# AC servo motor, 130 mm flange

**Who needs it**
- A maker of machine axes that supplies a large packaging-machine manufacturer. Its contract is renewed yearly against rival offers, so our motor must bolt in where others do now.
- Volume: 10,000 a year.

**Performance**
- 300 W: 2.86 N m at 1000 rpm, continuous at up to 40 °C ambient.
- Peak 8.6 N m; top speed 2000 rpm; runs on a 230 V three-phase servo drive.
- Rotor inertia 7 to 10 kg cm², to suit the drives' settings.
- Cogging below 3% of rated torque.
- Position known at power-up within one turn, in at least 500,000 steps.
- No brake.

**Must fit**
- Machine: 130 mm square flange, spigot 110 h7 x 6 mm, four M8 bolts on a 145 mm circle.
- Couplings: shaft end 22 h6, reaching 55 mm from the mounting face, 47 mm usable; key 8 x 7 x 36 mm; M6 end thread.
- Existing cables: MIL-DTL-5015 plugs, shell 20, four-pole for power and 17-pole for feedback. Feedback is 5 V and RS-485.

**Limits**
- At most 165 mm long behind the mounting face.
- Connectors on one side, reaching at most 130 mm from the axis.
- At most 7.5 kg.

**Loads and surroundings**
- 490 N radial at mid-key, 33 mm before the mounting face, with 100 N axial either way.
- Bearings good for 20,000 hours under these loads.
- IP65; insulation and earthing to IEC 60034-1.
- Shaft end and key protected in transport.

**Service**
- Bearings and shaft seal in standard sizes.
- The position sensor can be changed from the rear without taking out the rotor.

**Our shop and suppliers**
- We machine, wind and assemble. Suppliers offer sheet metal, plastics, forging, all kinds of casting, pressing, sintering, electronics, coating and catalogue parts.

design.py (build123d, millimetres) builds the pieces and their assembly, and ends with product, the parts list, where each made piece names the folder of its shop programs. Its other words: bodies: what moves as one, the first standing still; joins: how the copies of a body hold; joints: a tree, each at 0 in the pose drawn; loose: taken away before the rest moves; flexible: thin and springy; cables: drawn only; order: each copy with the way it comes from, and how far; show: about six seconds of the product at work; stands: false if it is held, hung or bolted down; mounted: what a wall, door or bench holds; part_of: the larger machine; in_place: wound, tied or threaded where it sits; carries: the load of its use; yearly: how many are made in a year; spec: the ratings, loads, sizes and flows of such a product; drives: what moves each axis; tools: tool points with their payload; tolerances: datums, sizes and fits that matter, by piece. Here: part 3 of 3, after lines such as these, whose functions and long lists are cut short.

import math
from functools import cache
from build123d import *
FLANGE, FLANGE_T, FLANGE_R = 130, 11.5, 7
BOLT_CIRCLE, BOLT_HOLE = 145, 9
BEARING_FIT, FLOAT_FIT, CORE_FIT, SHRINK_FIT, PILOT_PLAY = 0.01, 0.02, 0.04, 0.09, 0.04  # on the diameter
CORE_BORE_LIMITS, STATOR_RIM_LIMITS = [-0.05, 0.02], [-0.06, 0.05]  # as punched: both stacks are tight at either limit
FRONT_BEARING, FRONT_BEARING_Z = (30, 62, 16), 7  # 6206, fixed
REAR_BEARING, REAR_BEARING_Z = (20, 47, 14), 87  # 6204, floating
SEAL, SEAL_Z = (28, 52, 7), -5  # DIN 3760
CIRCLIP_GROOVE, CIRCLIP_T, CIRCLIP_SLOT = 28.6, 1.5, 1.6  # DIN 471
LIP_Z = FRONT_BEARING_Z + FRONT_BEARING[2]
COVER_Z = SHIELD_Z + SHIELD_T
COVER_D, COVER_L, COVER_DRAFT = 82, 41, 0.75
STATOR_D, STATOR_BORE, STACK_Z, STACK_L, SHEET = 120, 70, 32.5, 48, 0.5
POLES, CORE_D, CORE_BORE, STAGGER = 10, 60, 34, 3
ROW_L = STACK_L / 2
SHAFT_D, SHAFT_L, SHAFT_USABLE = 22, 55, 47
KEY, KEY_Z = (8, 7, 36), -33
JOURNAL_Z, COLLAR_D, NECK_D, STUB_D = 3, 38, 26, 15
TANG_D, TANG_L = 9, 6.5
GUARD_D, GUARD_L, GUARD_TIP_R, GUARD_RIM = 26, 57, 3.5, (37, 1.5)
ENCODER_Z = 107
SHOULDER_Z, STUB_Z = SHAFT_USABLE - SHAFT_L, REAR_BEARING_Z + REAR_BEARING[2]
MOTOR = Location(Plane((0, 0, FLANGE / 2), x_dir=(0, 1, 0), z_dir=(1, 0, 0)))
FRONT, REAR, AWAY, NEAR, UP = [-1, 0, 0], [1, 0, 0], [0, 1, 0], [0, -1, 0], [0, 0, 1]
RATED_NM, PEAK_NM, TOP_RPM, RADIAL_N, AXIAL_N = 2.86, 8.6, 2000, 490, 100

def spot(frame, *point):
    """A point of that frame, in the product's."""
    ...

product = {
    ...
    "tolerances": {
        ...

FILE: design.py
        "Rotor lamination": {"features": [{"at": [-CORE_BORE / 2, 0, SHEET / 2], "size": CORE_BORE_LIMITS}]},
        "Stator lamination": {"features": [{"at": [-(STATOR_D + SHRINK_FIT) / 2, 0, SHEET / 2], "size": STATOR_RIM_LIMITS}]},
        "Shaft": {"general": "ISO 2768-mK", "datums": [[COLLAR_D / 2 - 2, 0, LIP_Z], [0, (FRONT_BEARING[0] + BEARING_FIT) / 2, FRONT_BEARING_Z + FRONT_BEARING[2] / 2]], "features": [
            {"at": [0, SHAFT_D / 2, KEY_Z], "size": "h6", "position": 0.02, "ra": 0.8},
            {"at": [0, SEAL[0] / 2, SEAL_Z + SEAL[2] / 2], "size": "h9", "ra": 0.4},
            {"at": [0, (FRONT_BEARING[0] + BEARING_FIT) / 2, FRONT_BEARING_Z + FRONT_BEARING[2] / 2], "size": [-0.008, 0.001], "ra": 0.4},  # k5
            {"at": [0, (REAR_BEARING[0] + BEARING_FIT) / 2, REAR_BEARING_Z + REAR_BEARING[2] / 2], "size": [-0.008, 0.001], "position": 0.01, "ra": 0.4},  # k5
            {"at": [0, (CORE_BORE + CORE_FIT) / 2, STACK_Z + ROW_L], "size": "js6", "position": 0.02},
            {"at": [0, (TANG_D - PILOT_PLAY / 2) / 2, ENCODER_Z + TANG_L / 2], "size": "js6", "position": 0.01},
            {"at": [0, (CIRCLIP_GROOVE + FRONT_BEARING[0]) / 4, FRONT_BEARING_Z - CIRCLIP_SLOT], "place": 0.05},
            {"at": [0, (TANG_D + STUB_D) / 4, ENCODER_Z], "place": 0.05}]},
    },
    "spec": {
        "size": [COVER_Z + COVER_L - SHOULDER_Z + GUARD_L, None, FLANGE], "grams": 6780, "volts": 230, "watts": 300, "ip": 65, "rpm": TOP_RPM,
        "mates": [["Housing-1", f"PCD {BOLT_CIRCLE}"], ["Shaft-1", "M6"]],
        "loads": [{"on": "Shaft-1", "newtons": RADIAL_N, "way": [0, 0, -1], "at": spot(MOTOR, 0, 0, KEY_Z)},
                  {"on": "Shaft-1", "newtons": AXIAL_N, "way": REAR, "at": spot(MOTOR, 0, 0, -SHAFT_L)},
                  {"joint": "shaft", "newton_metres": PEAK_NM}],
    },
}
